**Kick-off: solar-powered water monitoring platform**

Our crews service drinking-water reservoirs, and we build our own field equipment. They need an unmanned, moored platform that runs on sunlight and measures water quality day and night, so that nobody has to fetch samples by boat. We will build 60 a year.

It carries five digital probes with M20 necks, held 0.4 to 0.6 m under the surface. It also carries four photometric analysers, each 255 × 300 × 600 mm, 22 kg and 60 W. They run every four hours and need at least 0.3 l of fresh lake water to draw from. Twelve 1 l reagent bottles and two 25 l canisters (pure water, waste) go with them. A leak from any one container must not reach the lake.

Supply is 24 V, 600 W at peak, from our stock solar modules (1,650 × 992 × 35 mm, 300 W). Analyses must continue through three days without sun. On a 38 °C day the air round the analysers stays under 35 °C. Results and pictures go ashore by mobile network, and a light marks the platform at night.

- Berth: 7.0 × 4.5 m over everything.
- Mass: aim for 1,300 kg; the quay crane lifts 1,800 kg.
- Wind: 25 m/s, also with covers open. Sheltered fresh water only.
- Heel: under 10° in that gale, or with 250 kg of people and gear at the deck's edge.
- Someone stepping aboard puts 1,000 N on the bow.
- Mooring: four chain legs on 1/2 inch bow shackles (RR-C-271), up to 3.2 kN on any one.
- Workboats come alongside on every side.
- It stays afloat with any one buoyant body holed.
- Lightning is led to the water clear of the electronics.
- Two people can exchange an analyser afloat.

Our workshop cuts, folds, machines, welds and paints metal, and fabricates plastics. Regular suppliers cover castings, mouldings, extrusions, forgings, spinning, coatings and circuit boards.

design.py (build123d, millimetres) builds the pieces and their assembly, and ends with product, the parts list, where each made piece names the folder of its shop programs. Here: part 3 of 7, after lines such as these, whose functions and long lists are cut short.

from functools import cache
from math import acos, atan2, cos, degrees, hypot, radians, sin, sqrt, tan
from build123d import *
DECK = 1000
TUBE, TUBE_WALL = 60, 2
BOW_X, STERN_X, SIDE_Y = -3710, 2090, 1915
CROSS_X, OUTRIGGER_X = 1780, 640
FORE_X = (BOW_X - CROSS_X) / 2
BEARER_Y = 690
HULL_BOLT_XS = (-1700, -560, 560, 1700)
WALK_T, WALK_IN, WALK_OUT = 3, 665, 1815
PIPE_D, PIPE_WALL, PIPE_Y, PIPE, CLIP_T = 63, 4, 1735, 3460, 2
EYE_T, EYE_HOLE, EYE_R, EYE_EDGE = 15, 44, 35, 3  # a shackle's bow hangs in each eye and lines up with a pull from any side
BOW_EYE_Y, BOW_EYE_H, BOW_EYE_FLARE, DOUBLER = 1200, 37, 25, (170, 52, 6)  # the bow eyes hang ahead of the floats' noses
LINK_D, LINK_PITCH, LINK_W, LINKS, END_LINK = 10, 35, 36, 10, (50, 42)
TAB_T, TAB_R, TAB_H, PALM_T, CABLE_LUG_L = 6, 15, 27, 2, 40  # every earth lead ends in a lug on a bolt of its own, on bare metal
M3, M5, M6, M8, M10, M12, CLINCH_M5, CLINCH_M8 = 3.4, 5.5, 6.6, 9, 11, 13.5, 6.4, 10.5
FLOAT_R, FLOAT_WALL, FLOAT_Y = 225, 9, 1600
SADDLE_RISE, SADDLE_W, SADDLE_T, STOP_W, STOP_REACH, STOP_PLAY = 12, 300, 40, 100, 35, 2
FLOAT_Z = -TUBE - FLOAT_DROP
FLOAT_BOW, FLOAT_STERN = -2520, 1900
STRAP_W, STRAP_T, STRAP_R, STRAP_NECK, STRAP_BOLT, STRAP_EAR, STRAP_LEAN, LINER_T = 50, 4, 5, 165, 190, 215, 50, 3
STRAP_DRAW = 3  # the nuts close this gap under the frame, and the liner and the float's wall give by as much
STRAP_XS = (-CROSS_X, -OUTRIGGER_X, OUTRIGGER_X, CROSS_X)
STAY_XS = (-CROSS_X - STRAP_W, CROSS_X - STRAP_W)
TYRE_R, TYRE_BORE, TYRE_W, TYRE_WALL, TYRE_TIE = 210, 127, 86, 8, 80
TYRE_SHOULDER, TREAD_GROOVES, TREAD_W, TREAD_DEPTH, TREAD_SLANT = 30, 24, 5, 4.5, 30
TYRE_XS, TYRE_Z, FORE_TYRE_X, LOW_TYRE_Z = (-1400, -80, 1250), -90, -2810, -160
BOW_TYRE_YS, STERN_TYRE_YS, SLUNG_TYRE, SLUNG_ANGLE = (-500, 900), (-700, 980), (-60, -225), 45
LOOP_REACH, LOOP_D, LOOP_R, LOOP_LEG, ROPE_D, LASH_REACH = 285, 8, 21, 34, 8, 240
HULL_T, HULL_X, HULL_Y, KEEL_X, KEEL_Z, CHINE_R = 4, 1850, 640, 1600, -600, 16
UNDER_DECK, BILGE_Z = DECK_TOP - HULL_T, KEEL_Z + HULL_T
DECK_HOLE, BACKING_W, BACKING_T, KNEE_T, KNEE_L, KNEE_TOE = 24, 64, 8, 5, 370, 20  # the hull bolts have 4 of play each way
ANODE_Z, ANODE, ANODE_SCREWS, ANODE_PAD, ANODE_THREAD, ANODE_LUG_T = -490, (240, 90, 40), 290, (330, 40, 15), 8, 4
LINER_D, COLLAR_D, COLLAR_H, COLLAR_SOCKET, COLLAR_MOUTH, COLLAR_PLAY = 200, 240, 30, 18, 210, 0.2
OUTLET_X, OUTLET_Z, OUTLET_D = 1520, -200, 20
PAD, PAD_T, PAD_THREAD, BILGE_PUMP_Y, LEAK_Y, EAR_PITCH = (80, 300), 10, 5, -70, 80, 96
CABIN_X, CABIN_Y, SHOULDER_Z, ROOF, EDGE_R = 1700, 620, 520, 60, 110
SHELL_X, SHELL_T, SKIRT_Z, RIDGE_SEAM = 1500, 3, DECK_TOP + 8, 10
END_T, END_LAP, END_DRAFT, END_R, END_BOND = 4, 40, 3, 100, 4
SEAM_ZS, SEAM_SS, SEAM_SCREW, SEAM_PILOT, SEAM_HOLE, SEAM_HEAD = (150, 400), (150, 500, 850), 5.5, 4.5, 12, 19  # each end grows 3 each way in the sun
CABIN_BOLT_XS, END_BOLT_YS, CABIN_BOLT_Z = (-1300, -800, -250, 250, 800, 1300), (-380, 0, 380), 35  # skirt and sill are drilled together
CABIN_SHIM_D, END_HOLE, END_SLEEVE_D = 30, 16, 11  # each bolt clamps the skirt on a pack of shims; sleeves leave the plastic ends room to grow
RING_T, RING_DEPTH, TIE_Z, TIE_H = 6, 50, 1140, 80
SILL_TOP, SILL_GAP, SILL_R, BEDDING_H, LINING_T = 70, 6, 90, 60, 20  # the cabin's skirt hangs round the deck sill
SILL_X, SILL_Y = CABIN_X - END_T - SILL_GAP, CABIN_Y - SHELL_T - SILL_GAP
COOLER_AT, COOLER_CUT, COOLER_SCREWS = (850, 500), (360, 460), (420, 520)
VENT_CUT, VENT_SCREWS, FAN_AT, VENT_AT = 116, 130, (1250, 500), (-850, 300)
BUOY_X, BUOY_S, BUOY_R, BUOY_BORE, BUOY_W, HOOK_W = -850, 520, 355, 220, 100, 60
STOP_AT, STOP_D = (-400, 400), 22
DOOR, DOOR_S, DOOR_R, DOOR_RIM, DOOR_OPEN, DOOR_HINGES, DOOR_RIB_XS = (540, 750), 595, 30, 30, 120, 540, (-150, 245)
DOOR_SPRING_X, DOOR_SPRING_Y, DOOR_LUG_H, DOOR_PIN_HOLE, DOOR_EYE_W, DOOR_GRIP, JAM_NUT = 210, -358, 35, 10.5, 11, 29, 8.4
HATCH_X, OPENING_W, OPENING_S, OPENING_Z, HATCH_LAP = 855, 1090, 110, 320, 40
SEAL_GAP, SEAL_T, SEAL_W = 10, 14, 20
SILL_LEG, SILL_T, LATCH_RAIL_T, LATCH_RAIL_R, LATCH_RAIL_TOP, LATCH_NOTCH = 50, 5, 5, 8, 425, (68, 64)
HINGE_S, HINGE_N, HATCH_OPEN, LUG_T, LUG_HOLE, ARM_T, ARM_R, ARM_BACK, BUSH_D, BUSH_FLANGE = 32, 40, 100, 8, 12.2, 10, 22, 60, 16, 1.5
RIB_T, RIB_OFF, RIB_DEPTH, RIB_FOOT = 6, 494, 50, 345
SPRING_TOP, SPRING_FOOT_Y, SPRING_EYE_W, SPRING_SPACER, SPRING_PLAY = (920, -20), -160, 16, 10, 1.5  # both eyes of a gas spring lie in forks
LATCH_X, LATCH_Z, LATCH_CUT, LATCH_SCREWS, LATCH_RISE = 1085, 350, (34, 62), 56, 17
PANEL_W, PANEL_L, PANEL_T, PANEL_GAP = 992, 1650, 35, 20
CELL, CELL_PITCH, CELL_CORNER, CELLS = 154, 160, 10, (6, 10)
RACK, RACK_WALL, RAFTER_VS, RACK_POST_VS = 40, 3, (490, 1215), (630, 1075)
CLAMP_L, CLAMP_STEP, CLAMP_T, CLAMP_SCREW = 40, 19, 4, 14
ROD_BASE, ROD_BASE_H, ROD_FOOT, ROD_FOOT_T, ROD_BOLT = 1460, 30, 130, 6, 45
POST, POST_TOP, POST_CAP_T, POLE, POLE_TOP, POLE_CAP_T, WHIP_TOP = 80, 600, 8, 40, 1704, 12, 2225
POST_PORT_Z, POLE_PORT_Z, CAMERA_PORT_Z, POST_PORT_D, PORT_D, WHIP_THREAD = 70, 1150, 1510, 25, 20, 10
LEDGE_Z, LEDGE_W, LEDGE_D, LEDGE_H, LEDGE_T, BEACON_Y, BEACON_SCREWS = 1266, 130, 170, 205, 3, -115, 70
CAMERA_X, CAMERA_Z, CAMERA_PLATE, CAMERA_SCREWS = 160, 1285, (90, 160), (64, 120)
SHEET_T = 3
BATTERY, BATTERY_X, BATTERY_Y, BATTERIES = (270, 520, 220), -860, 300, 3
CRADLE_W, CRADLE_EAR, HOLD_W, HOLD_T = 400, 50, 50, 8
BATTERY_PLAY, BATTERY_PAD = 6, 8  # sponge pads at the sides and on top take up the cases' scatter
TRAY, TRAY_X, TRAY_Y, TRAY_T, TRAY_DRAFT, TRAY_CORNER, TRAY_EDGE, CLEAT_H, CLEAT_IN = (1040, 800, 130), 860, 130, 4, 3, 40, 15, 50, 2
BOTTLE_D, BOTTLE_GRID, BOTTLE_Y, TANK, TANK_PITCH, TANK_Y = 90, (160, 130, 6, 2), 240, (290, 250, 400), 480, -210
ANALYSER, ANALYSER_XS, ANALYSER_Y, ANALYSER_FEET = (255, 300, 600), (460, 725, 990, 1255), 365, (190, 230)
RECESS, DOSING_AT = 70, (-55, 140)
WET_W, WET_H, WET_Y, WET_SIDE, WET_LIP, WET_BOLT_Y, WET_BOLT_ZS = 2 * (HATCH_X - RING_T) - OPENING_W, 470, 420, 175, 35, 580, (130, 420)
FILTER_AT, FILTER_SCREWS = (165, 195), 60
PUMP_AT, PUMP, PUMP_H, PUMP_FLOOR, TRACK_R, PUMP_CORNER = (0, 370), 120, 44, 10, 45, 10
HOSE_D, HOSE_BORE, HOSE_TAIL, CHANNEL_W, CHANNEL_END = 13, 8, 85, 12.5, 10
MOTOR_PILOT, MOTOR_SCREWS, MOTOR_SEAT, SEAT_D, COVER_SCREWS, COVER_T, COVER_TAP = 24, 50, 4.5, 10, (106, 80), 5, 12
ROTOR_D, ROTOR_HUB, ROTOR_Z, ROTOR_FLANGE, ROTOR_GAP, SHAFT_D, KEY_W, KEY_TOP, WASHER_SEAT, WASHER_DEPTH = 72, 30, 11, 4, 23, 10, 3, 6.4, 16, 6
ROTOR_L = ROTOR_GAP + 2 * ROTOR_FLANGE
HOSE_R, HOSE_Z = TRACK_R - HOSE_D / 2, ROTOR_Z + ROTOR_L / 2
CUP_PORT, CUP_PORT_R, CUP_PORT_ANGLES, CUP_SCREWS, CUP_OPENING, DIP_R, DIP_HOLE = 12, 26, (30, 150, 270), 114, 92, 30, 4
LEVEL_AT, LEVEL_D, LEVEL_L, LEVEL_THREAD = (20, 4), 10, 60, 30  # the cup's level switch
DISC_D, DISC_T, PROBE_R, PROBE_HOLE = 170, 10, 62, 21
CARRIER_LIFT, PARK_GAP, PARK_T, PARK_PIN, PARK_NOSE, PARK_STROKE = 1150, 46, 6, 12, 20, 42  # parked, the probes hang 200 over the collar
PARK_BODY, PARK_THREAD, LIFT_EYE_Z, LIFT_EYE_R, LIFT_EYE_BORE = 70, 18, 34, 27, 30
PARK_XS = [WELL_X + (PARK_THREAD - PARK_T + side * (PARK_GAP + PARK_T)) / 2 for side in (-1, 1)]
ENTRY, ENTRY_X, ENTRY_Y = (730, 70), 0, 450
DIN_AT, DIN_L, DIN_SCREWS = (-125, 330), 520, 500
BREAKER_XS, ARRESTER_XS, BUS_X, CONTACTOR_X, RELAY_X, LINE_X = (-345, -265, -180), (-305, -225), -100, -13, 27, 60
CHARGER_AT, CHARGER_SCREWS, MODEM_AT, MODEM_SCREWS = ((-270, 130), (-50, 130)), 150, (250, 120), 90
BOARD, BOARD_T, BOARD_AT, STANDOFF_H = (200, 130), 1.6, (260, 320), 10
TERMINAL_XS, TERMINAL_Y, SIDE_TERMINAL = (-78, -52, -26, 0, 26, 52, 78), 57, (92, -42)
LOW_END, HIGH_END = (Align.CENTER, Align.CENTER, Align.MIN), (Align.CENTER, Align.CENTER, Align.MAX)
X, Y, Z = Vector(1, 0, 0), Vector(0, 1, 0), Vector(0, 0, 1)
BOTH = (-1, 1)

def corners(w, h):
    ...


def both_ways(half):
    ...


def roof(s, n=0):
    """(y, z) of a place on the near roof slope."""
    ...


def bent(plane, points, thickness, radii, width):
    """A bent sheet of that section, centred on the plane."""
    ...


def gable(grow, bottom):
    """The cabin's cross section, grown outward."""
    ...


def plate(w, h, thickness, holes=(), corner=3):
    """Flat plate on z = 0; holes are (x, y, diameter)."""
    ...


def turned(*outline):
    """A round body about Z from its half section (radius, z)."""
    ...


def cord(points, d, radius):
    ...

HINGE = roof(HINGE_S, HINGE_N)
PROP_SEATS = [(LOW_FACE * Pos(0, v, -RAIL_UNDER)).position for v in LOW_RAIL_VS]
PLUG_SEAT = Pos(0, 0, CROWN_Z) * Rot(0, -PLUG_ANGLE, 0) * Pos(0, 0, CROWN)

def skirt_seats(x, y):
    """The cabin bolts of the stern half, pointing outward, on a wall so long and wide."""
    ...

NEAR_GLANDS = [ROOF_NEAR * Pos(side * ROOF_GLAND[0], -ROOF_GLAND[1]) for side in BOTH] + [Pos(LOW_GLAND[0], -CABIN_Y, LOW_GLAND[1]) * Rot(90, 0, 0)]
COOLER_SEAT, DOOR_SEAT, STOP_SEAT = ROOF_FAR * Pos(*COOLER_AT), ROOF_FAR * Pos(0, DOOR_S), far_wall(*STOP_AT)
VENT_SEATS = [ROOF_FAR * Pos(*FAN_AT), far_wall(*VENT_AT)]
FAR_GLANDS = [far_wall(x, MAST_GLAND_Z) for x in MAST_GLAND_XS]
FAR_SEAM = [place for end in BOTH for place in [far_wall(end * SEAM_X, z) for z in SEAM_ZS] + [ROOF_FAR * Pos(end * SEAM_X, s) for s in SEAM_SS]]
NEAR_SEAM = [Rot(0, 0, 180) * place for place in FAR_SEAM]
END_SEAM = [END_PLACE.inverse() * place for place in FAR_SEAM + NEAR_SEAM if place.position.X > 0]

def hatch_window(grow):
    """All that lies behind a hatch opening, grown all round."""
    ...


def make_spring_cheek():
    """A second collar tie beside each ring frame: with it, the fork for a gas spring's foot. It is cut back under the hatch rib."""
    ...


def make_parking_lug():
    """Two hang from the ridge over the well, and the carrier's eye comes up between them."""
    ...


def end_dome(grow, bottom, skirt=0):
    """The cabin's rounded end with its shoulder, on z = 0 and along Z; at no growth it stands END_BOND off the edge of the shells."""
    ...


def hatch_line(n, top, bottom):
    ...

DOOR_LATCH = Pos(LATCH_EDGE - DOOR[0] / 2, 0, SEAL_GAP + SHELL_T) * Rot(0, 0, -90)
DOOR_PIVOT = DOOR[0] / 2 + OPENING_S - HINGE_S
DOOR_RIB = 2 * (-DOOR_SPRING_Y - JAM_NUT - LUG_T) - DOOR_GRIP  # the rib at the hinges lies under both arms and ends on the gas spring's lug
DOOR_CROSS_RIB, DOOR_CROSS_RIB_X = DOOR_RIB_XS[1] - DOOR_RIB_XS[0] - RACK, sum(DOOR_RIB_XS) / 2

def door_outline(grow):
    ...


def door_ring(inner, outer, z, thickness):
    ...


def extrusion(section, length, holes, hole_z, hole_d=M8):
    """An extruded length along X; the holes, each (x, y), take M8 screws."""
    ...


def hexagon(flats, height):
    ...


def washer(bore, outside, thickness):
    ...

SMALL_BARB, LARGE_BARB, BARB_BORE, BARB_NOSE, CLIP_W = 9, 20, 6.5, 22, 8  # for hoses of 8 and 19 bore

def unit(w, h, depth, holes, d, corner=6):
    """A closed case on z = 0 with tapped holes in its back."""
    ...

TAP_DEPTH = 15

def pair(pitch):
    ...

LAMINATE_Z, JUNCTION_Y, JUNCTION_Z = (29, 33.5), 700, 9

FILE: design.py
@cache
def make_panel_cells():
    with BuildSketch() as cell:
        Rectangle(CELL, CELL)
        chamfer(cell.vertices(), CELL_CORNER)
    with BuildPart() as cells:
        with BuildSketch(Plane.XY.offset(LAMINATE_Z[1])):
            with GridLocations(CELL_PITCH, CELL_PITCH, *CELLS):
                add(cell.sketch)
            with GridLocations(CELL_PITCH, 0, CELLS[0], 1):
                Rectangle(2, CELL_PITCH * (CELLS[1] - 1))
            with Locations((0, CELL_PITCH * (CELLS[1] - 1) / 2)):
                Rectangle(CELL_PITCH * (CELLS[0] - 1), 2)
        extrude(amount=1)
    return cells.part


@cache
def make_junction_box():
    with BuildPart() as box:
        with Locations((0, JUNCTION_Y, JUNCTION_Z)):
            add(plate(120, 100, LAMINATE_Z[0] - JUNCTION_Z, corner=8))
    return box.part


CLAMP_HEEL = 0.5  # the heel stands clear of the rail, so that the lip bites first
END_CLAMP_SECTION = [(-10, PANEL_T), (0, PANEL_T), (0, CLAMP_STEP - CLAMP_T), (24, CLAMP_STEP - CLAMP_T), (24, CLAMP_HEEL), (24 + CLAMP_T, CLAMP_HEEL), (24 + CLAMP_T, CLAMP_STEP), (CLAMP_T, CLAMP_STEP), (CLAMP_T, PANEL_T + CLAMP_T), (-10, PANEL_T + CLAMP_T)]
MID_CLAMP_SECTION = both_ways([(PANEL_GAP / 2 - 0.25, CLAMP_STEP - CLAMP_T), (PANEL_GAP / 2 - 0.25, PANEL_T), (PANEL_GAP, PANEL_T), (PANEL_GAP, PANEL_T + CLAMP_T), (7, PANEL_T + CLAMP_T), (7, CLAMP_STEP)])


@cache
def make_end_clamp():
    return extrusion(END_CLAMP_SECTION, CLAMP_L, [(0, CLAMP_SCREW)], CLAMP_STEP)


@cache
def make_mid_clamp():
    return extrusion(MID_CLAMP_SECTION, CLAMP_L, [(0, 0)], CLAMP_STEP)


# Fenders and moorings; ropes are drawn about the top of their rail, with the water toward -Y


@cache
def make_tyre():
    with BuildPart() as tyre:
        with BuildSketch(Plane.XZ):
            for inset, mode in ((0, Mode.ADD), (TYRE_WALL, Mode.SUBTRACT)):
                with Locations(((TYRE_R + TYRE_BORE) / 2, 0)):
                    RectangleRounded(TYRE_R - TYRE_BORE - 2 * inset, TYRE_W - 2 * inset, TYRE_SHOULDER - inset, mode=mode)
            with Locations((TYRE_BORE, 0)):
                Rectangle(40, 34, mode=Mode.SUBTRACT)
            with Locations((TYRE_R, 0)), GridLocations(0, 20, 1, 2):
                Rectangle(6, 4, mode=Mode.SUBTRACT)
        revolve(axis=Axis.Z)
        shoulders = [Pos(TYRE_R - TYRE_SHOULDER, 0, side * (TYRE_W / 2 - TYRE_SHOULDER)) * Rot(0, 90 - 45 * side, 0) for side in BOTH]
        with PolarLocations(0, TREAD_GROOVES, 180 / TREAD_GROOVES), Locations(*[p * Pos(0, 0, TYRE_SHOULDER - TREAD_DEPTH) * Rot(0, 0, side * TREAD_SLANT) for p, side in zip(shoulders, BOTH)]):
            Box(2 * TYRE_SHOULDER, TREAD_W, 2 * TREAD_DEPTH, align=LOW_END, mode=Mode.SUBTRACT)
        with Locations(Pos(0, TYRE_TIE) * Rot(0, 90, 0)):
            Cylinder(ROPE_D / 2 + 0.05, 2 * TYRE_R, mode=Mode.SUBTRACT)
    return tyre.part


FENDER_Y = -(TUBE + TYRE_W) / 2
HUNG_TYRE = Pos(0, FENDER_Y, TYRE_Z) * Rot(90, 0, 0)
LOW_TYRE = Pos(0, FENDER_Y, LOW_TYRE_Z) * Rot(90, 0, 0)
TILTED_TYRE = Pos(0, -SLUNG_TYRE[0], SLUNG_TYRE[1]) * Rot(90 + SLUNG_ANGLE, 0, 0)


@cache
def make_fender_rope():
    leg, bight = LOOP_REACH - LOOP_R, (LOOP_D + ROPE_D) / 2
    half = [(leg - 4, -bight - 1, ROPE_D), (leg - 16, -TUBE / 2 - 8, ROPE_D), (TYRE_R + 8, FENDER_Y, TYRE_Z + TYRE_TIE)]
    with BuildPart() as rope:
        add(cord([(-x, y, z) for x, y, z in half] + half[::-1], ROPE_D, 12))
        with Locations(*[(side * leg, 0, ROPE_D) for side in BOTH]):
            add(washer(LOOP_D, LOOP_D + 2 * ROPE_D + 2, 2 * ROPE_D - 4).moved(Pos(0, 0, 2 - ROPE_D)))
    return rope.part


def lashing(tyre, top=0):
    """A rope through the tyre, with a round turn about the rail at each end."""
    _, y, z = (tyre * Pos(0, TYRE_TIE)).position
    half = [(LASH_REACH, max(y, -18), -TUBE - ROPE_D / 2 - 1), (LASH_REACH, y, z)]
    with BuildPart() as rope:
        add(cord([(-x, y, z) for x, y, z in half] + half[::-1], ROPE_D, 16))
        with BuildSketch(*[Plane.YZ.offset(side * LASH_REACH) for side in BOTH]):
            with Locations((0, (top - TUBE) / 2)):
                RectangleRounded(TUBE + 2 * ROPE_D, TUBE + top + 2 * ROPE_D, 2 * TUBE_WALL + ROPE_D)
                RectangleRounded(TUBE, TUBE + top, 2 * TUBE_WALL, mode=Mode.SUBTRACT)
        extrude(amount=ROPE_D * 0.75, both=True)
    return rope.part


@cache
def make_side_lashing():
    return lashing(LOW_TYRE)


@cache
def make_stern_lashing():
    return lashing(TILTED_TYRE)


def make_bow_lashing():
    return lashing(TILTED_TYRE, ROD_BASE_H)


JAW, SHACKLE_D, SHACKLE_PIN, SHACKLE_EAR, SHACKLE_BOW, SHACKLE_L, SHACKLE_BOLT = 10.3, 13, 16, 30, 33, 48, 75  # bow shackle of 1/2 inch, RR-C-271
BOW_AT, BOW_DROP = (SHACKLE_PIN - SHACKLE_BOW) / 2 + SHACKLE_L, EYE_HOLE / 2 + sqrt((SHACKLE_BOW / 2) ** 2 - (EYE_T / 2 - EYE_EDGE) ** 2)


@cache
def make_shackle():
    """About its pin, which lies along Z; the bow is toward +Y."""
    half, bow = JAW + SHACKLE_D / 2, (SHACKLE_BOW + SHACKLE_D) / 2
    waist = acos((half + SHACKLE_D) / (bow + SHACKLE_D))
    neck, y, z = BOW_AT - (bow + SHACKLE_D) * sin(waist), BOW_AT - bow * sin(waist), bow * cos(waist)
    with BuildPart() as shackle:
        with BuildLine() as path:
            for side in BOTH:
                Line((0, 0, side * half), (0, neck, side * half))
                TangentArc((0, neck, side * half), (0, y, side * z), tangent=Y)
            ThreePointArc((0, y, -z), (0, BOW_AT + bow, 0), (0, y, z))
        with BuildSketch(Plane.XZ):
            with Locations((0, -half)):
                Circle(SHACKLE_D / 2 - 0.1)
        sweep(path=path.wire())
        with Locations(*[(0, 0, side * half) for side in BOTH]):
            Cylinder(SHACKLE_EAR / 2, SHACKLE_D)
        Cylinder(SHACKLE_PIN / 2, 4 * half, mode=Mode.SUBTRACT)
    return shackle.part


def chain_link(pitch, width):
    with BuildPart(mode=Mode.PRIVATE) as link:
        with BuildSketch():
            SlotOverall(pitch + 2 * LINK_D, width, rotation=90)
            SlotOverall(pitch, width - 2 * LINK_D, rotation=90, mode=Mode.SUBTRACT)
        extrude(amount=LINK_D / 2, both=True)
        chamfer(link.edges().filter_by(Axis.Z, reverse=True), 2.9)
    return link.part


@cache
def make_chain():
    """Hangs along -Y from the bearing point of its end link, which is wide enough for the shackle's pin."""
    with BuildPart() as chain:
        with Locations((0, -END_LINK[0] / 2)):
            add(chain_link(*END_LINK))
        with Locations(*[Pos(0, LINK_PITCH / 2 - END_LINK[0] - k * (LINK_PITCH + 0.5)) * Rot(0, 90 * k, 0) for k in range(1, LINKS)]):
            add(chain_link(LINK_PITCH, LINK_W))
    return chain.part


def make_lifebuoy():
    with BuildPart() as buoy:
        with BuildSketch(Plane.XZ):
            with Locations(((BUOY_R + BUOY_BORE) / 2, BUOY_W / 2)):
                RectangleRounded(BUOY_R - BUOY_BORE, BUOY_W, 42)
        revolve(axis=Axis.Z)
    return buoy.part


# Hatch fittings


def stroke(foot, head, hinge, axis, angle):
    """What a strut gains when its head swings so far about the hinge."""
    return (hinge + (head - hinge).rotate(axis, angle) - foot).length - (head - foot).length


# A 25 m/s gale on an open hatch puts 2.4 kN on each of its two locked springs, half of what buckles one
SPRING_FOOT, SPRING_HEAD = Vector(0, SPRING_FOOT_Y, TIE_Z), Vector(0, *roof(*SPRING_TOP))
SPRING_L, SPRING_STROKE = (SPRING_HEAD - SPRING_FOOT).length, stroke(SPRING_FOOT, SPRING_HEAD, Vector(0, *HINGE), Axis.X, -HATCH_OPEN)
# The door's spring lies along the top of the opening and passes centre as the door shuts; locked open, it takes 0.6 kN in that gale
DOOR_FOOT, DOOR_HEAD = Vector(-DOOR_SPRING_X, DOOR_SPRING_Y, -SHELL_T - SILL_T - DOOR_LUG_H), Vector(DOOR_SPRING_X, DOOR_SPRING_Y, SEAL_GAP - DOOR_LUG_H)
DOOR_HINGE, DOOR_PIN_OFF = Vector(DOOR_PIVOT, DOOR_SPRING_Y, HINGE_N), DOOR_GRIP / 2 - JAM_NUT
DOOR_SPRING_L, DOOR_STROKE = (DOOR_HEAD - DOOR_FOOT).length, stroke(DOOR_FOOT, DOOR_HEAD, DOOR_HINGE, Axis.Y, DOOR_OPEN)
DOOR_DIP = DOOR_SPRING_L + (DOOR_HEAD - DOOR_HINGE).length - (DOOR_FOOT - DOOR_HINGE).length
HATCH_SPRING, DOOR_SPRING = (28, 14, 12, SPRING_EYE_W), (22, 10, 10, DOOR_EYE_W)  # tube, rod, pin and the eyes' width
PISTON, SPRING_RESERVE, SPRING_WALL, SPRING_GUIDE = (40, 55), 14, 2, 25


def spring_eye(pin_d, width):
    with BuildPart(mode=Mode.PRIVATE) as eye:
        with BuildSketch(Plane.YZ):
            Circle(pin_d + 1)
            Circle(pin_d / 2 + 0.05, mode=Mode.SUBTRACT)
        extrude(amount=width / 2, both=True)
    return eye.part


@cache
def gas_spring_tube(travel, tube_d, rod_d, pin_d, eye_w):
    end, floor, r, rod, neck = PISTON[1] + travel, PISTON[0] - SPRING_RESERVE, tube_d / 2, rod_d / 2, pin_d / 2 + 2
    with BuildPart() as tube:
        add(turned((0, neck), (rod, neck), (rod, 2 * neck), (r, 2 * neck + 4), (r, end + SPRING_GUIDE), (rod + 0.05, end + SPRING_GUIDE), (rod + 0.05, end), (r - SPRING_WALL, end), (r - SPRING_WALL, floor), (0, floor)))
        add(spring_eye(pin_d, eye_w))
    return tube.part


@cache
def gas_spring_rod(length, tube_d, rod_d, pin_d, eye_w):
    piston, end = tube_d / 2 - SPRING_WALL - 0.05, length - pin_d / 2 - 2
    with BuildPart() as rod:
        add(turned((0, PISTON[0]), (piston, PISTON[0]), (piston, PISTON[1]), (rod_d / 2, PISTON[1]), (rod_d / 2, end), (0, end)))
        with Locations((0, 0, length)):
            add(spring_eye(pin_d, eye_w))
    return rod.part


SEAL_SUNK = (SEAL_T - SEAL_GAP) / 2


@cache
def make_hatch_seal():
    with BuildPart() as seal:
        add(bent(Plane.YZ, hatch_line(SEAL_T - SEAL_SUNK, 0, 0), SEAL_T, EDGE_R - SEAL_SUNK, 2 * OPENING_W))
        add(hatch_window(10 + SEAL_W), mode=Mode.INTERSECT)
        add(hatch_window(10), mode=Mode.SUBTRACT)
    return seal.part


def make_door_seal():
    return door_ring(10, 10 + SEAL_W, -SEAL_SUNK, SEAL_T)


LATCH_PLATE, LATCH_REACH = 3, SEAL_GAP + 2 * SHELL_T + SILL_T
SPINDLE, SPINDLE_SQUARE, LEVER_T, LEVER_L = 62, 8, 14, 120


@cache
def make_latch_housing():
    with BuildPart() as housing:
        with Locations((0, LATCH_RISE)):
            add(plate(LATCH_SCREWS + 14, LATCH_CUT[1] + 10, LATCH_PLATE, [(x, y, M5) for x, y in pair(LATCH_SCREWS)], 10))
        add(turned((0, 0.1 - LATCH_REACH), (10, 0.1 - LATCH_REACH), (10, 0), (14, 0), (13, 12), (0, 12)))
        Cylinder(6.05, 60, mode=Mode.SUBTRACT)
    return housing.part


@cache
def make_latch_handle():
    with BuildPart() as handle:
        add(turned((0, -SPINDLE), (6, -SPINDLE), (6, 12.1), (12, 12.1), (12, 22), (0, 22)))
        Box(SPINDLE_SQUARE, SPINDLE_SQUARE, SPINDLE + LEVER_T, align=HIGH_END)
        with BuildSketch(Plane.XY.offset(22)):
            SlotOverall(56, 18, rotation=90)
        extrude(amount=14)
        with BuildSketch(Plane.XZ.offset(-10)):  # the cam, with a ramp on each side that draws the seal tight
            Polygon(*both_ways([(4, -LATCH_REACH), (16, -LATCH_REACH - 5), (16, -LATCH_REACH - 7)]), align=None)
        extrude(amount=52)
    return handle.part


@cache
def make_latch_lever():
    """Works the latch from inside, whether or not the handle is locked."""
    with BuildPart() as lever:
        with BuildSketch(Plane.XY.offset(-SPINDLE)):
            with Locations((0, LEVER_L / 2)):
                SlotCenterToCenter(LEVER_L, 22, rotation=90)
            Rectangle(SPINDLE_SQUARE, SPINDLE_SQUARE, mode=Mode.SUBTRACT)
        extrude(amount=-LEVER_T)
    return lever.part

# Bedding and lining of the cabin


@cache
def make_cabin_bedding():
    """Lies round a deck sill; the skirt slides down over its bevelled top edge, which isn't drawn"""
    inside, mouth = CABIN_X - END_T, CABIN_Y + END_BOND
    half = [(0, CABIN_Y - SHELL_T), (SHELL_X, CABIN_Y - SHELL_T), (SHELL_X, mouth), (inside, mouth - (inside - SHELL_X) * tan(radians(END_DRAFT)))]
    with BuildPart() as bedding:
        with BuildSketch(Plane.XY.offset(CABIN_BOLT_Z)) as outline:
            Polygon(*[(x, -y) for x, y in half], *half[::-1], align=None)
            fillet(outline.vertices().group_by(Axis.X)[-1], END_R - END_T)
            RectangleRounded(2 * SILL_X, 2 * SILL_Y, SILL_R, mode=Mode.SUBTRACT)
        extrude(amount=BEDDING_H / 2, both=True)
        with Locations(*skirt_seats(SILL_X, SILL_Y)):
            Cylinder(CABIN_SHIM_D / 2 + 1, 4 * SILL_GAP, mode=Mode.SUBTRACT)
    return bedding.part


@cache
def make_seam_bedding():
    """The thick elastic bond between the shells and a cabin end."""
    with BuildPart() as bedding:
        add(end_dome(0, -3 * TUBE))
        split(bisect_by=Plane.XY.offset(END_LAP), keep=Keep.BOTTOM)
        split(bisect_by=Plane.XZ.offset(-SKIRT_Z), keep=Keep.BOTTOM)
        extrude(gable(0, -3 * TUBE), amount=2 * END_LAP, both=True, mode=Mode.SUBTRACT)
        with Locations(*END_SEAM):
            Cylinder(SEAM_HOLE / 2, 4 * END_BOND, mode=Mode.SUBTRACT)
    return bedding.part


def bay_lining(x, length):
    """Between two ring frames, kept back from the openings and from what is screwed to the shells."""
    cut_outs = [(COOLER_SEAT, [side + 40 for side in COOLER_SCREWS]), (DOOR_SEAT, [side + 4 * DOOR_RIM for side in DOOR])]
    cut_outs += [(seat, [VENT_SCREWS + 30] * 2) for seat in VENT_SEATS] + [(seat, [50, 50]) for seat in (*NEAR_GLANDS, *FAR_GLANDS, STOP_SEAT)]
    with BuildPart() as lining:
        with BuildSketch(Plane.YZ.offset(x)):
            add(gable(-SHELL_T, SILL_TOP))
            add(gable(-SHELL_T - LINING_T, SILL_TOP - 1), mode=Mode.SUBTRACT)
        extrude(amount=length / 2, both=True)
        for seat, size in cut_outs:
            if abs(seat.position.X - x) < length / 2:
                with Locations(seat):
                    Box(*size, 4 * LINING_T, mode=Mode.SUBTRACT)
        if x:
            with Locations((x, 0, 0)):
                add(hatch_window(10), mode=Mode.SUBTRACT)
                with GridLocations(2 * RIB_OFF, 0, 2, 1):
                    add(make_spring_cheek(), mode=Mode.SUBTRACT)
        with Locations(*[(x, 0, 0) for x in PARK_XS]):
            add(make_parking_lug(), mode=Mode.SUBTRACT)
    return lining.solids().sort_by(SortBy.VOLUME)[-1]


def make_left_lining():
    return bay_lining(-HATCH_X, OPENING_W)


def make_middle_lining():
    return bay_lining(0, WET_W)


def make_right_lining():
    return bay_lining(HATCH_X, OPENING_W)


@cache
def make_end_lining():
    with BuildPart() as lining:
        add(end_dome(0, -3 * TUBE))
        add(end_dome(-LINING_T, -4 * TUBE), mode=Mode.SUBTRACT)
        split(bisect_by=Plane.XY.offset(END_LAP + 1), keep=Keep.TOP)
        split(bisect_by=Plane.XZ.offset(-SILL_TOP - 1), keep=Keep.BOTTOM)
    return lining.part


@cache
def make_hatch_lining():
    with BuildPart() as lining:
        add(bent(Plane.YZ, hatch_line(SEAL_GAP, OPENING_S + 20, LATCH_RAIL_TOP + 10), LINING_T, EDGE_R + SEAL_GAP - LINING_T, 2 * RIB_OFF - RIB_T))
    return lining.part


def make_door_lining():
    with BuildPart() as lining:
        with BuildSketch(Plane.XY.offset(SEAL_GAP)):
            add(door_outline(-20))
            with Locations(*[(x, 0) for x in DOOR_RIB_XS]):
                Rectangle(RACK, DOOR_RIB, mode=Mode.SUBTRACT)
            with Locations((DOOR_CROSS_RIB_X, 0)):
                Rectangle(DOOR_CROSS_RIB, RACK, mode=Mode.SUBTRACT)
            with Locations((DOOR_LATCH.position.X, 0)):
                Rectangle(LEVER_L - LINING_T, LEVER_L, mode=Mode.SUBTRACT)
            with Locations((DOOR_SPRING_X, DOOR_SPRING_Y)):
                Rectangle(4 * DOOR_GRIP, 4 * DOOR_GRIP, mode=Mode.SUBTRACT)
        extrude(amount=-LINING_T)
    return lining.part


# Units on the cabin and the mast


def make_cooler():
    with BuildPart() as cooler:
        add(unit(COOLER_SCREWS[0] + 40, COOLER_SCREWS[1] + 40, 190, corners(*COOLER_SCREWS), 6, 24))
        with Locations((0, 0, -45)):
            add(plate(COOLER_CUT[0] - 4, COOLER_CUT[1] - 4, 45, corner=10))
        with Locations((0, 0, 190), (0, 0, -45)), GridLocations(0, 28, 1, 12):
            Box(280, 12, 16, mode=Mode.SUBTRACT)
    return cooler.part


def vent_hood():
    with BuildPart(mode=Mode.PRIVATE) as hood:
        add(unit(VENT_SCREWS + 30, VENT_SCREWS + 30, 50, corners(VENT_SCREWS, VENT_SCREWS), 6, 12))
        Cylinder(VENT_CUT / 2 - 6, 40, align=LOW_END, mode=Mode.SUBTRACT)
        with Locations((0, 0, 28)):
            Box(90, VENT_SCREWS, 24, align=(Align.CENTER, Align.MIN, Align.CENTER), mode=Mode.SUBTRACT)
    return hood.part


def make_vent():
    with BuildPart() as vent:
        add(vent_hood())
    return vent.part


def make_vent_fan():
    with BuildPart() as fan:
        add(vent_hood())
        with Locations((0, 0, -28)):
            add(washer(VENT_CUT - 12, VENT_CUT - 2, 28))
            Cylinder(22, 26, align=LOW_END)
            with PolarLocations(36, 7):
                Box(36, 6, 8, align=LOW_END)
    return fan.part


BEACON_BASE = 90


def make_beacon_base():
    with BuildPart() as base:
        add(turned((0, 0), (55, 0), (55, 18), (46, 24), (46, 66), (64, 76), (64, BEACON_BASE), (0, BEACON_BASE)))
        with Locations(*pair(BEACON_SCREWS)):
            Cylinder(3, TAP_DEPTH, align=LOW_END, mode=Mode.SUBTRACT)
    return base.part


def make_beacon_lens():
    with BuildPart() as lens:
        with Locations((0, 0, BEACON_BASE)):
            Cone(70, 65, 170, align=LOW_END)
        fillet(lens.edges().group_by(Axis.Z)[-1], 28)
    return lens.part


def make_whip():
    length = WHIP_TOP - POLE_TOP - POLE_CAP_T
    return turned((0, -POLE_CAP_T), (5, -POLE_CAP_T), (5, 0), (10, 0), (10, 20), (5, 36), (3, length), (0, length))


PAN_X, TILT_Z, BELL_Z, BALL = CAMERA_X - POLE / 2 - LEDGE_T, CAMERA_Z - CAMERA_PORT_Z, -165, 67


def make_camera_housing():
    """About the middle of its mounting face."""
    with BuildPart() as housing:
        with Locations(Plane.YZ.location):
            add(unit(*CAMERA_PLATE, 50, corners(*CAMERA_SCREWS), 6))
        with BuildSketch(Plane.YZ.offset(40)):
            with Locations((0, 2)):
                RectangleRounded(52, 60, 16)
        extrude(amount=PAN_X - 40)
        with Locations((PAN_X, 0, 0)):
            add(turned((0, 40), (26, 40), (36, 28), (36, -55), (50, -75), (74, -125), (74, BELL_Z), (30.05, BELL_Z), (30.05, BELL_Z + 30), (36, BELL_Z + 30), (36, BELL_Z + 36.2), (0, BELL_Z + 36.2)))
    return housing.part


def make_camera_yoke():
    """About the middle of the ball."""
    top = BELL_Z - TILT_Z - 0.2
    with BuildPart() as yoke:
        Sphere(BALL)
        Cylinder(BALL, top, align=LOW_END)
        with Locations(Rot(90, 0, 0)):
            Cylinder(BALL + 1, 61, mode=Mode.SUBTRACT)
            Cylinder(8.05, 90, mode=Mode.SUBTRACT)
        with Locations((0, 0, top)):
            add(turned((0, -4), (BALL, -4), (BALL, 0), (30, 0), (30, 30.3), (35.8, 30.3), (35.8, 36.2), (0, 36.2)))
    return yoke.part


def make_camera_head():
    with BuildPart() as head:
        Sphere(BALL - 1)
        Box(2 * BALL, 60, 2 * BALL, mode=Mode.INTERSECT)
        with Locations(Rot(90, 0, 0)):
            Cylinder(54, 60, mode=Mode.INTERSECT)
            Cylinder(8, 88)
        with Locations(Rot(0, 100, 0)):
            Cylinder(20, 58, align=LOW_END)
            with Locations((0, 0, 54)):
                Cylinder(15, 8, align=LOW_END, mode=Mode.SUBTRACT)
    return head.part


# Units in the hull

POLE_X, POLE_Y, POLE_D, POLE_H, DATA_X, DATA_Y = 80, -210, 24, 12, 30, -165


@cache
def make_battery():
    with BuildPart() as battery:
        add(plate(*BATTERY, corner=14))
        chamfer(battery.edges().group_by(Axis.Z)[0], 4)
        with Locations(*[(side * POLE_X, POLE_Y, BATTERY[2]) for side in BOTH]):
            Cylinder(POLE_D / 2, POLE_H, align=LOW_END)
        with Locations(*[(side * DATA_X, DATA_Y, BATTERY[2]) for side in BOTH]):
            Cylinder(8, POLE_H, align=LOW_END)  # keyed M12 sockets of its RS485 port, in and out
    return battery.part


@cache
def make_pole_boot():
    """Stretched over a pole and its lugs; the leads leave by a slit in its top."""
    with BuildPart() as boot:
        Cylinder(POLE_D / 2 + 4, 3 * POLE_H, align=LOW_END)
        fillet(boot.edges().group_by(Axis.Z)[-1], 3)
        Cylinder(POLE_D / 2 - 0.2, 3 * POLE_H - 3, align=LOW_END, mode=Mode.SUBTRACT)
        with BuildSketch():
            SlotOverall(POLE_D - 1, 12)
        extrude(amount=3 * POLE_H, mode=Mode.SUBTRACT)
    return boot.part


DOG_H, DOG_T, DOG_NOSE, DOG_HANDLE, DOG_STUD = COLLAR_H + DISC_T, 10, 30, 50, 25


@cache
def make_dog_post():
    """About its seat on the well flange."""
    top = DOG_H + DOG_T + 0.1
    return turned((0, -DOG_STUD), (5, -DOG_STUD), (5, 0), (10, 0), (10, DOG_H - 0.1), (5, DOG_H - 0.1), (5, top), (9, top), (9, top + 4), (0, top + 4))


@cache
def make_well_dog():
    """Its nose at -X has a ramp on each side that draws the lid down."""
    with BuildPart() as dog:
        with BuildSketch(Plane.YZ.offset(-DOG_NOSE)):
            Polygon(*both_ways([(3, DOG_H), (11, DOG_H + 5), (11, DOG_H + DOG_T)]), align=None)
        extrude(amount=DOG_NOSE)
        with BuildSketch(Plane.XY.offset(DOG_H)):
            Circle(12)
            SlotCenterPoint((DOG_HANDLE / 2, 0), (0, 0), 12)
        extrude(amount=DOG_T)
        Cylinder(5.05, 2 * DOG_H, align=LOW_END, mode=Mode.SUBTRACT)
    return dog.part


BOTTLE_H = 215


@cache
def make_bottle():
    r = BOTTLE_D / 2
    return turned((0, 0), (r - 4, 0), (r, 4), (r, 160), (20, 186), (20, 192), (24, 192), (24, BOTTLE_H), (0, BOTTLE_H))


@cache
def make_tank():
    with BuildPart() as tank:
        add(plate(TANK[0], TANK[1], TANK[2] - 30, corner=30))
        fillet(tank.edges().group_by(Axis.Z)[-1], 25)
        Cylinder(40, TANK[2], align=LOW_END)
    return tank.part


@cache
def make_battery_pad():
    return plate(BATTERIES * BATTERY[0] - 4 * BATTERY_PAD, CLEAT_H - 4, BATTERY_PAD, corner=0)


@cache
def make_cradle_pad():
    return plate(CRADLE_W, CLEAT_H - 4, BATTERY_PAD, corner=0)


def with_ears(body):
    with BuildPart(mode=Mode.PRIVATE) as eared:
        add(plate(24, EAR_PITCH + 16, 3, [(0, y, M5) for y, _ in pair(EAR_PITCH)], 8))
        add(body)
    return eared.part


BILGE_PORT = (56, 0, 30)


def make_bilge_pump():
    with BuildPart() as pump:
        add(with_ears(turned((0, 0), (36, 0), (36, 40), (30, 46), (30, 100), (22, 110), (0, 110))))
        with Locations(Pos(BILGE_PORT) * Rot(0, 90, 0)):
            Cylinder(LARGE_BARB / 2, 30, align=HIGH_END)
    return pump.part


def make_leak_switch():
    return with_ears(turned((0, 0), (20, 0), (20, 45), (8, 50), (8, 60), (0, 60)))


@cache
def make_skin_fitting():
    return turned((7, -24), (OUTLET_D / 2, -24), (OUTLET_D / 2, 0), (20, 0), (18, 4), (7, 4))


TAIL_PITCH, TAIL_L = 30, 70


@cache
def make_outlet_tail():
    with BuildPart() as tail:
        add(hexagon(32, 24))
        with Locations((0, 0, 24)):
            add(plate(TAIL_PITCH + 26, 26, 20, corner=10))
        for (x, y), d in zip(pair(TAIL_PITCH), (LARGE_BARB, SMALL_BARB)):
            with Locations((x, y, 28)):
                Cylinder(d / 2, TAIL_L - 28, align=LOW_END)
                Cylinder(0.37 * d, TAIL_L - 28, align=LOW_END, mode=Mode.SUBTRACT)
        with Locations((0, 0, 28)):
            Box(TAIL_PITCH, 14, 12, align=LOW_END, mode=Mode.SUBTRACT)
        Cylinder(OUTLET_D / 2, 30, align=LOW_END, mode=Mode.SUBTRACT)
    return tail.part


# Analysers, about the middle of the base; the wet compartment faces -Y

WET_FACE = Plane.XZ.offset(ANALYSER[1] / 2 - RECESS)
WINDOW, WINDOW_Z = (215, 360), 230


@cache
def make_analyser_cabinet():
    with BuildPart() as cabinet:
        add(unit(*ANALYSER, corners(*ANALYSER_FEET), 6))
        with BuildSketch(WET_FACE):
            with Locations((0, WINDOW_Z)):
                RectangleRounded(*WINDOW, 8)
        extrude(amount=RECESS, mode=Mode.SUBTRACT)
    return cabinet.part


@cache
def make_analyser_window():
    with BuildPart() as window:
        with BuildSketch(WET_FACE.offset(RECESS)):
            with Locations((0, WINDOW_Z)):
                RectangleRounded(WINDOW[0] + 16, WINDOW[1] + 16, 12)
        extrude(amount=4)
    return window.part


@cache
def make_analyser_display():
    with BuildPart() as display:
        with BuildSketch(WET_FACE.offset(RECESS)):
            with Locations((0, 505)):
                RectangleRounded(170, 110, 5)
        extrude(amount=5)
    return display.part


@cache
def make_dosing_pump():
    with BuildPart() as pump:
        with BuildSketch(WET_FACE):
            with Locations(DOSING_AT):
                RectangleRounded(70, 70, 10)
        extrude(amount=40)
        with Locations(WET_FACE.location * Pos(*DOSING_AT, 0)):
            add(turned((0, 4), (4.05, 4), (4.05, 20), (26, 20), (26, 40), (0, 40)), mode=Mode.SUBTRACT)
    return pump.part


@cache
def make_dosing_rotor():
    with BuildPart() as rotor:
        add(turned((0, 4.1), (4, 4.1), (4, 20.2), (23, 20.2), (23, 24), (6, 24), (6, 38), (0, 38)))
        with Locations((0, 0, 24)), PolarLocations(17, 3):
            Cylinder(6.5, 14, align=LOW_END)
    return rotor.part


@cache
def make_valve_manifold():
    with BuildPart() as manifold:
        with Locations(WET_FACE.location * Pos(50, 140)):
            Cylinder(42, 22, align=LOW_END)
            with PolarLocations(28, 8):
                Cylinder(8, 45, align=LOW_END)
    return manifold.part


@cache
def make_reaction_cell():
    """Metering tube and heated quartz cell on one carrier."""
    with BuildPart() as cell:
        with Locations(WET_FACE.location * Pos(0, 300)):
            with GridLocations(0, 170, 1, 2):
                Box(170, 14, 50, align=LOW_END)
            for x, r in ((-55, 8), (50, 18)):
                with Locations(Pos(x, 0, 28) * Rot(90, 0, 0)):
                    Cylinder(r, 170)
    return cell.part


# Sample line

MOTOR_L, SHAFT_END = 135, ROTOR_Z + ROTOR_L - WASHER_DEPTH - 0.5
KEY_L, KEY_Z, KEY_SEAT = 16, 15, 3.2


def make_gear_motor():
    """In the pump's coordinates, behind the panel."""
    face = -SHEET_T
    with BuildPart() as motor:
        with Locations(Pos(0, 0, face) * Rot(180, 0, 0)):
            add(unit(64, 64, 42, corners(MOTOR_SCREWS, MOTOR_SCREWS), 5, 4))
            Cylinder(30, MOTOR_L, align=LOW_END)
        with Locations((0, 0, face)):
            Cylinder(MOTOR_PILOT / 2 - 0.03, 10, align=LOW_END)
        with Locations((0, 0, -30)):
            Cylinder(6.03, 40, align=LOW_END, mode=Mode.SUBTRACT)
    return motor.part


def make_motor_shaft():
    with BuildPart() as shaft:
        r = SHAFT_D / 2 - 0.01
        add(turned((0, -29.9), (6, -29.9), (6, ROTOR_Z), (r, ROTOR_Z), (r, SHAFT_END - 0.5), (r - 0.5, SHAFT_END), (2.5, SHAFT_END), (2.5, SHAFT_END - TAP_DEPTH), (0, SHAFT_END - TAP_DEPTH)))
        with Locations((KEY_SEAT, 0, KEY_Z)):
            Box(KEY_W, KEY_W, KEY_L, align=(Align.MIN, Align.CENTER, Align.MIN), mode=Mode.SUBTRACT)
    return shaft.part


def make_key():
    with BuildPart() as key:
        Box(KEY_W, KEY_W, KEY_L, align=(Align.MIN, Align.CENTER, Align.MIN))
    return key.part


def make_pump_hose():
    with BuildPart() as hose:
        with BuildLine() as path:
            Line((-HOSE_R, -HOSE_TAIL), (-HOSE_R, 0))
            ThreePointArc((-HOSE_R, 0), (0, HOSE_R), (HOSE_R, 0))
            Line((HOSE_R, 0), (HOSE_R, -HOSE_TAIL))
        with BuildSketch(Plane.XZ.offset(HOSE_TAIL)):
            with Locations((-HOSE_R, 0)):
                Circle(HOSE_D / 2)
                Circle(HOSE_BORE / 2, mode=Mode.SUBTRACT)
        sweep(path=path.wire())
    return hose.part


HOSE_END = HOSE_TAIL + 3 + BARB_NOSE


@cache
def make_hose_coupler():
    """Its nose at +Z lies in the pump tube."""
    r, bore = SMALL_BARB / 2, BARB_BORE / 2
    return turned((bore, BARB_NOSE), (r, BARB_NOSE), (r, 0), (7, 0), (7, -3), (r, -3), (r, HOSE_TAIL - HOSE_END), (bore, HOSE_TAIL - HOSE_END))


FILTER_OUT, FILTER_PORT = PUMP_H - 17.5, 62


def make_filter_head():
    with BuildPart() as head:
        add(unit(84, 44, 90, pair(FILTER_SCREWS), 6))
        with Locations(Pos(0, 0, FILTER_OUT) * Rot(0, 90, 0)):
            Cylinder(SMALL_BARB / 2, 2 * FILTER_PORT)
            Cylinder(BARB_BORE / 2, 2 * FILTER_PORT, mode=Mode.SUBTRACT)
    return head.part


def make_filter_bowl():
    with BuildPart() as bowl:
        with Locations(Pos(0, -22, 48) * Rot(90, 0, 0)):
            add(turned((0, 0), (40, 0), (40, 18), (36, 18), (33, 120), (24, 132), (0, 132)))
    return bowl.part


BARB_L, VALVE_L, PORT_THREAD = 34, 80, 15


@cache
def make_hose_barb():
    with BuildPart() as barb:
        add(hexagon(17, 7))
        add(turned((0, -PORT_THREAD), (CUP_PORT / 2, -PORT_THREAD), (CUP_PORT / 2, 7), (SMALL_BARB / 2, 7), (SMALL_BARB / 2, BARB_L), (0, BARB_L)))
        Cylinder(BARB_BORE / 2, 2 * BARB_L, mode=Mode.SUBTRACT)
    return barb.part


def make_drain_valve():
    with BuildPart() as valve:
        add(turned((0, -PORT_THREAD), (CUP_PORT / 2, -PORT_THREAD), (CUP_PORT / 2, 0), (9, 0), (9, 14), (17, 14), (17, 56), (SMALL_BARB / 2, 56), (SMALL_BARB / 2, VALVE_L), (0, VALVE_L)))
        Cylinder(BARB_BORE / 2, 2 * VALVE_L, mode=Mode.SUBTRACT)
    return valve.part


PROBE_NECK = 28
STRAINER_TOP = PROBE_NECK + BARB_NOSE


@cache
def make_probe():
    with BuildPart() as probe:
        add(turned((0, PROBE_NECK), (10, PROBE_NECK), (10, 0), (17, 0), (17, -160), (15, -164), (15, -210), (12, -210), (12, -175), (5, -175), (5, -200), (0, -203)))
        with Locations((0, 0, -195)), PolarLocations(14, 4):
            Box(8, 9, 24, mode=Mode.SUBTRACT)
    return probe.part


def make_strainer():
    with BuildPart() as strainer:
        add(turned((BARB_BORE / 2, STRAINER_TOP), (SMALL_BARB / 2, STRAINER_TOP), (SMALL_BARB / 2, PROBE_NECK), (10, PROBE_NECK), (10, 0), (17, 0), (17, -150), (22, -155), (22, -210), (0, -210), (0, -207), (19, -207), (19, -157), (BARB_BORE / 2, -150)))
        with Locations((0, 0, -182)), PolarLocations(20, 10):
            Box(8, 3, 40, mode=Mode.SUBTRACT)
    return strainer.part


HUB_R, HUB_H = 34, 50


def make_probe_hub():
    return turned((6, 0), (HUB_R, 0), (HUB_R, HUB_H), (6, HUB_H))


def make_eye_nut():
    with BuildPart() as eye:
        Cylinder(15, 14, align=LOW_END)
        with BuildSketch(Plane.XZ):
            with Locations((0, LIFT_EYE_Z)):
                Circle(LIFT_EYE_R)
                Circle(LIFT_EYE_BORE / 2, mode=Mode.SUBTRACT)
        extrude(amount=6, both=True)
        Cylinder(6, 24, align=LOW_END, mode=Mode.SUBTRACT)
    return eye.part


def make_parking_bolt_body():
    """About its seat on a parking lug; the threaded nose points to -Z."""
    bore = PARK_PIN / 2 + 0.05
    with BuildPart() as body:
        add(turned((bore, -PARK_THREAD), (PARK_NOSE / 2, -PARK_THREAD), (PARK_NOSE / 2, 0), (14, 0), (14, PARK_BODY), (bore, PARK_BODY), (bore, PARK_BODY - 6), (9.1, PARK_BODY - 6), (9.1, PARK_BODY - 12 - PARK_STROKE), (bore, PARK_BODY - 12 - PARK_STROKE)))
    return body.part


def make_parking_bolt():
    r, tip, collar = PARK_PIN / 2, -2 * PARK_T - PARK_GAP - 2, PARK_BODY - 12 - PARK_STROKE
    with BuildPart() as bolt:
        add(turned((0, tip), (r - 2, tip), (r, tip + 2), (r, collar), (9, collar), (9, collar + 6), (r, collar + 6), (r, PARK_BODY + 1), (10, PARK_BODY + 1), (16, PARK_BODY + 16), (16, PARK_BODY + 22), (0, PARK_BODY + 24)))
    return bolt.part


def make_level_switch():
    return turned((0, -LEVEL_L), (LEVEL_D / 2 - 1, -LEVEL_L + 4), (LEVEL_D / 2, -LEVEL_THREAD), (LEVEL_D / 2, 0), (8, 0), (8, 14), (0, 14))


# Units in the control box, on its back

MODULE_H, MODULE_D, DIN_H = 90, 75, 7.5


def make_din_rail():
    with BuildPart() as rail:  # IEC 60715 top hat, 35 x 7.5
        with BuildSketch(Plane.YZ):
            Polygon(*both_ways([(13.5, 0), (13.5, DIN_H - 1), (17.5, DIN_H - 1), (17.5, DIN_H), (12.5, DIN_H), (12.5, 1)]), align=None)
        extrude(amount=DIN_L / 2, both=True)
        with Locations(*pair(DIN_SCREWS)):
            Cylinder(M5 / 2, 4, mode=Mode.SUBTRACT)
    return rail.part


@cache
def din_module(width):
    with BuildPart() as module:
        with BuildSketch(Plane.YZ):
            Polygon(*both_ways([(0, DIN_H), (17.5, DIN_H), (17.5, DIN_H - 1), (15.5, DIN_H - 1), (15.5, 3), (MODULE_H / 2, 3), (MODULE_H / 2, MODULE_D - 8), (22, MODULE_D - 8), (22, MODULE_D + 6)])[:-1], align=None)
        extrude(amount=width / 2, both=True)
        with Locations((0, 6, MODULE_D + 6)):
            Box(width - 10, 9, 8, align=LOW_END)
    return module.part


CHARGER, MODEM = (190, 170, 80), (110, 130, 35)


@cache
def make_charger():
    with BuildPart() as charger:
        add(unit(*CHARGER, pair(CHARGER_SCREWS), 5))
        with Locations((0, 0, CHARGER[2])), GridLocations(14, 0, 11, 1):
            Box(7, CHARGER[1] - 30, 24, mode=Mode.SUBTRACT)
    return charger.part


def make_modem():
    return unit(*MODEM, pair(MODEM_SCREWS), 5)


STOP_TAIL = 45


def make_stop_button():
    return turned((0, -STOP_TAIL), (STOP_D / 2, -STOP_TAIL), (STOP_D / 2, 0), (15, 0), (15, 8), (9, 10), (9, 18), (20, 18), (20, 26), (12, 31), (0, 32))


def make_button_nut():
    return washer(STOP_D, 30, 6)


# Where each cable passes the top of the box: (x, y, diameter)
POWER_ROW, SIGNAL_ROW = 476, 430
ENTRIES = {
    "left array": (BREAKER_XS[0] - 8, POWER_ROW, 10),
    "right array": (BREAKER_XS[0] + 8, POWER_ROW, 10),
    "low array": (BREAKER_XS[1], POWER_ROW, 10),
    "battery plus": (BREAKER_XS[2] - 9, POWER_ROW, 12),
    "battery minus": (BREAKER_XS[2] + 9, POWER_ROW, 12),
    "bilge": (BUS_X - 30, POWER_ROW, 7),
    "analysers": (CONTACTOR_X, POWER_ROW, 10),
    "cooler": (RELAY_X, POWER_ROW, 10),
    "camera": (LINE_X, POWER_ROW, 8),
    **{name: (BOARD_AT[0] + x, POWER_ROW, 6) for name, x in zip(("pump", "valve", "cup", "fan", "beacon", "leak", "probes"), TERMINAL_XS)},
    "stop": (BOARD_AT[0] + TERMINAL_XS[3], SIGNAL_ROW, 6),
    "tank": (BOARD_AT[0] + TERMINAL_XS[5], SIGNAL_ROW, 6),
    "analyser bus": (BOARD_AT[0] + TERMINAL_XS[6], SIGNAL_ROW, 6),
    "battery bus": (BOARD_AT[0] + SIDE_TERMINAL[0], SIGNAL_ROW, 6),
    "antenna": (MODEM_AT[0] - 35, SIGNAL_ROW, 6),
}


def make_entry_plate():
    return plate(ENTRY[0] + 24, ENTRY[1] + 24, 6, [(x - ENTRY_X, y - ENTRY_Y, d + 0.2) for x, y, d in ENTRIES.values()], 12)


# Places of the copies

STATION = Pos(0, 0, DECK)
ALONG_Y, UPRIGHT, FACING, TURNED, OVER = Rot(0, 0, 90), Rot(0, -90, 0), Rot(90, 0, 0), Rot(0, 0, 180), Rot(180, 0, 0)
ACROSS = Plane.YZ.location
FRAME_Z = -TUBE / 2


def at(x=0, y=0, z=0):
    return Pos(x, y, z + DECK)


def half_turn(side):
    return TURNED if side < 0 else Location()


def under(places, grip):
    """Where the nuts of these bolts sit."""
    return [p * Pos(0, 0, -grip) * OVER for p in places]


def in_frame(bolt, wall=TUBE_WALL):
    """Where this bolt's sleeve stands in the frame."""
    return at(bolt.position.X, bolt.position.Y, wall - TUBE)


def pointing(origin, x_dir, z_dir):
    return Plane(origin, x_dir=x_dir, z_dir=z_dir).location


def tab(foot, out, face):
    """An earth tab that stands out from this foot."""
    return STATION * pointing(Vector(foot) + out * TAB_H, out.cross(face), face)


def lug_seat(place, lead):
    """On this tab's face, with the lead leaving that way."""
    return pointing((place * Pos(0, 0, TAB_T / 2)).position, lead, Plane(place).z_dir)


CLIP_REACH = FLOAT_Y + STRAP_BOLT
float_axes = [at(0, side * FLOAT_Y, FLOAT_Z) for side in BOTH]
float_ends = [axis * pointing((x, 0, 0), -Z, end * X) for axis in float_axes for x, end in zip((FLOAT_BOW, FLOAT_STERN), BOTH)]
float_plugs = [end * PLUG_SEAT for end in float_ends]
strap_places = [axis * Pos(x, 0) for axis in float_axes for x in STRAP_XS]
float_stops = [axis * Pos(side * ((TUBE + SADDLE_T) / 2 + STOP_PLAY) - OUTRIGGER_X, 0) * ACROSS for axis in float_axes for side in BOTH]
strap_studs = [at(x, side * FLOAT_Y + y, -TUBE) for side in BOTH for x, y in corners(2 * CROSS_X, 2 * STRAP_BOLT)]
pipe_clips = [at(x, side * CLIP_REACH, WALK_T) * half_turn(side) for side in BOTH for x in STRAP_XS[1:3]]
outer_strap_bolts = [clip * Pos(0, 0, CLIP_T) for clip in pipe_clips]
inner_strap_bolts = [at(x, side * (FLOAT_Y - STRAP_BOLT), WALK_T) for side in BOTH for x in STRAP_XS[1:3]]
STRAP_GRIP = STRAP_DRAW + STRAP_T
strap_nuts = under(strap_studs, STRAP_GRIP) + under(outer_strap_bolts, CLIP_T + WALK_T + TUBE + STRAP_GRIP) + under(inner_strap_bolts, WALK_T + TUBE + STRAP_GRIP)
stay_bolts = [at(x, side * SIDE_Y) for side in BOTH for x in STAY_XS]
props = [at(0, seat.Y, WALK_T) for seat in PROP_SEATS]
hull_bolts = [at(x, side * BEARER_Y, WALK_T) for side in BOTH for x in HULL_BOLT_XS]
bolt_bushes = under(hull_bolts, WALK_T - UNDER_DECK + BACKING_T)
knees = [STATION * pointing((x + k * (BACKING_W + KNEE_T) / 2, side * HULL_Y, UNDER_DECK), side * Y, side * X) for side in BOTH for x in HULL_BOLT_XS for k in BOTH]
anode_pads = [at(0, side * HULL_Y, ANODE_Z) * Rot(-90 * side, 0, 0) for side in BOTH]
anode_screws = [pad * Pos(x, y, ANODE_PAD[2] + ANODE_LUG_T) for pad in anode_pads for x, y in pair(ANODE_SCREWS)]
halves = [STATION * half_turn(end) for end in BOTH]
cabin_bolts = [half * seat for half in halves for seat in skirt_seats(CABIN_X, CABIN_Y)]
cabin_shims = [half * seat for half in halves for seat in skirt_seats(SILL_X, SILL_Y)]
cabin_nuts = under(cabin_shims, HULL_T)
end_sleeves = [half * seat * Pos(0, 0, -END_T) for half in halves for seat in skirt_seats(CABIN_X, CABIN_Y)[-len(END_BOLT_YS):]]
SEAM_SEAT = END_T + END_BOND + (END_LAP + SEAM_HEAD) / 2 * tan(radians(END_DRAFT))
seam_screws = [STATION * place * Pos(0, 0, SEAM_SEAT) for place in FAR_SEAM + NEAR_SEAM]

hung_fenders = [at(x, side * SIDE_Y) * half_turn(-side) for side in BOTH for x in TYRE_XS]
low_fenders = [at(FORE_TYRE_X, side * SIDE_Y) * half_turn(-side) for side in BOTH] + [at(BOW_X, BOW_TYRE_YS[1]) * Rot(0, 0, -90)]
stern_fenders = [at(STERN_X, y) * ALONG_Y for y in STERN_TYRE_YS]
bow_fender = at(BOW_X, BOW_TYRE_YS[0]) * Rot(0, 0, -90)
tyres = [p * HUNG_TYRE for p in hung_fenders] + [p * LOW_TYRE for p in low_fenders] + [p * TILTED_TYRE for p in [*stern_fenders, bow_fender]]
bow_eyes = [at(FORE_X, side * BOW_EYE_Y, -TUBE - DOUBLER[2] - BOW_EYE_H) * ACROSS for side in BOTH]
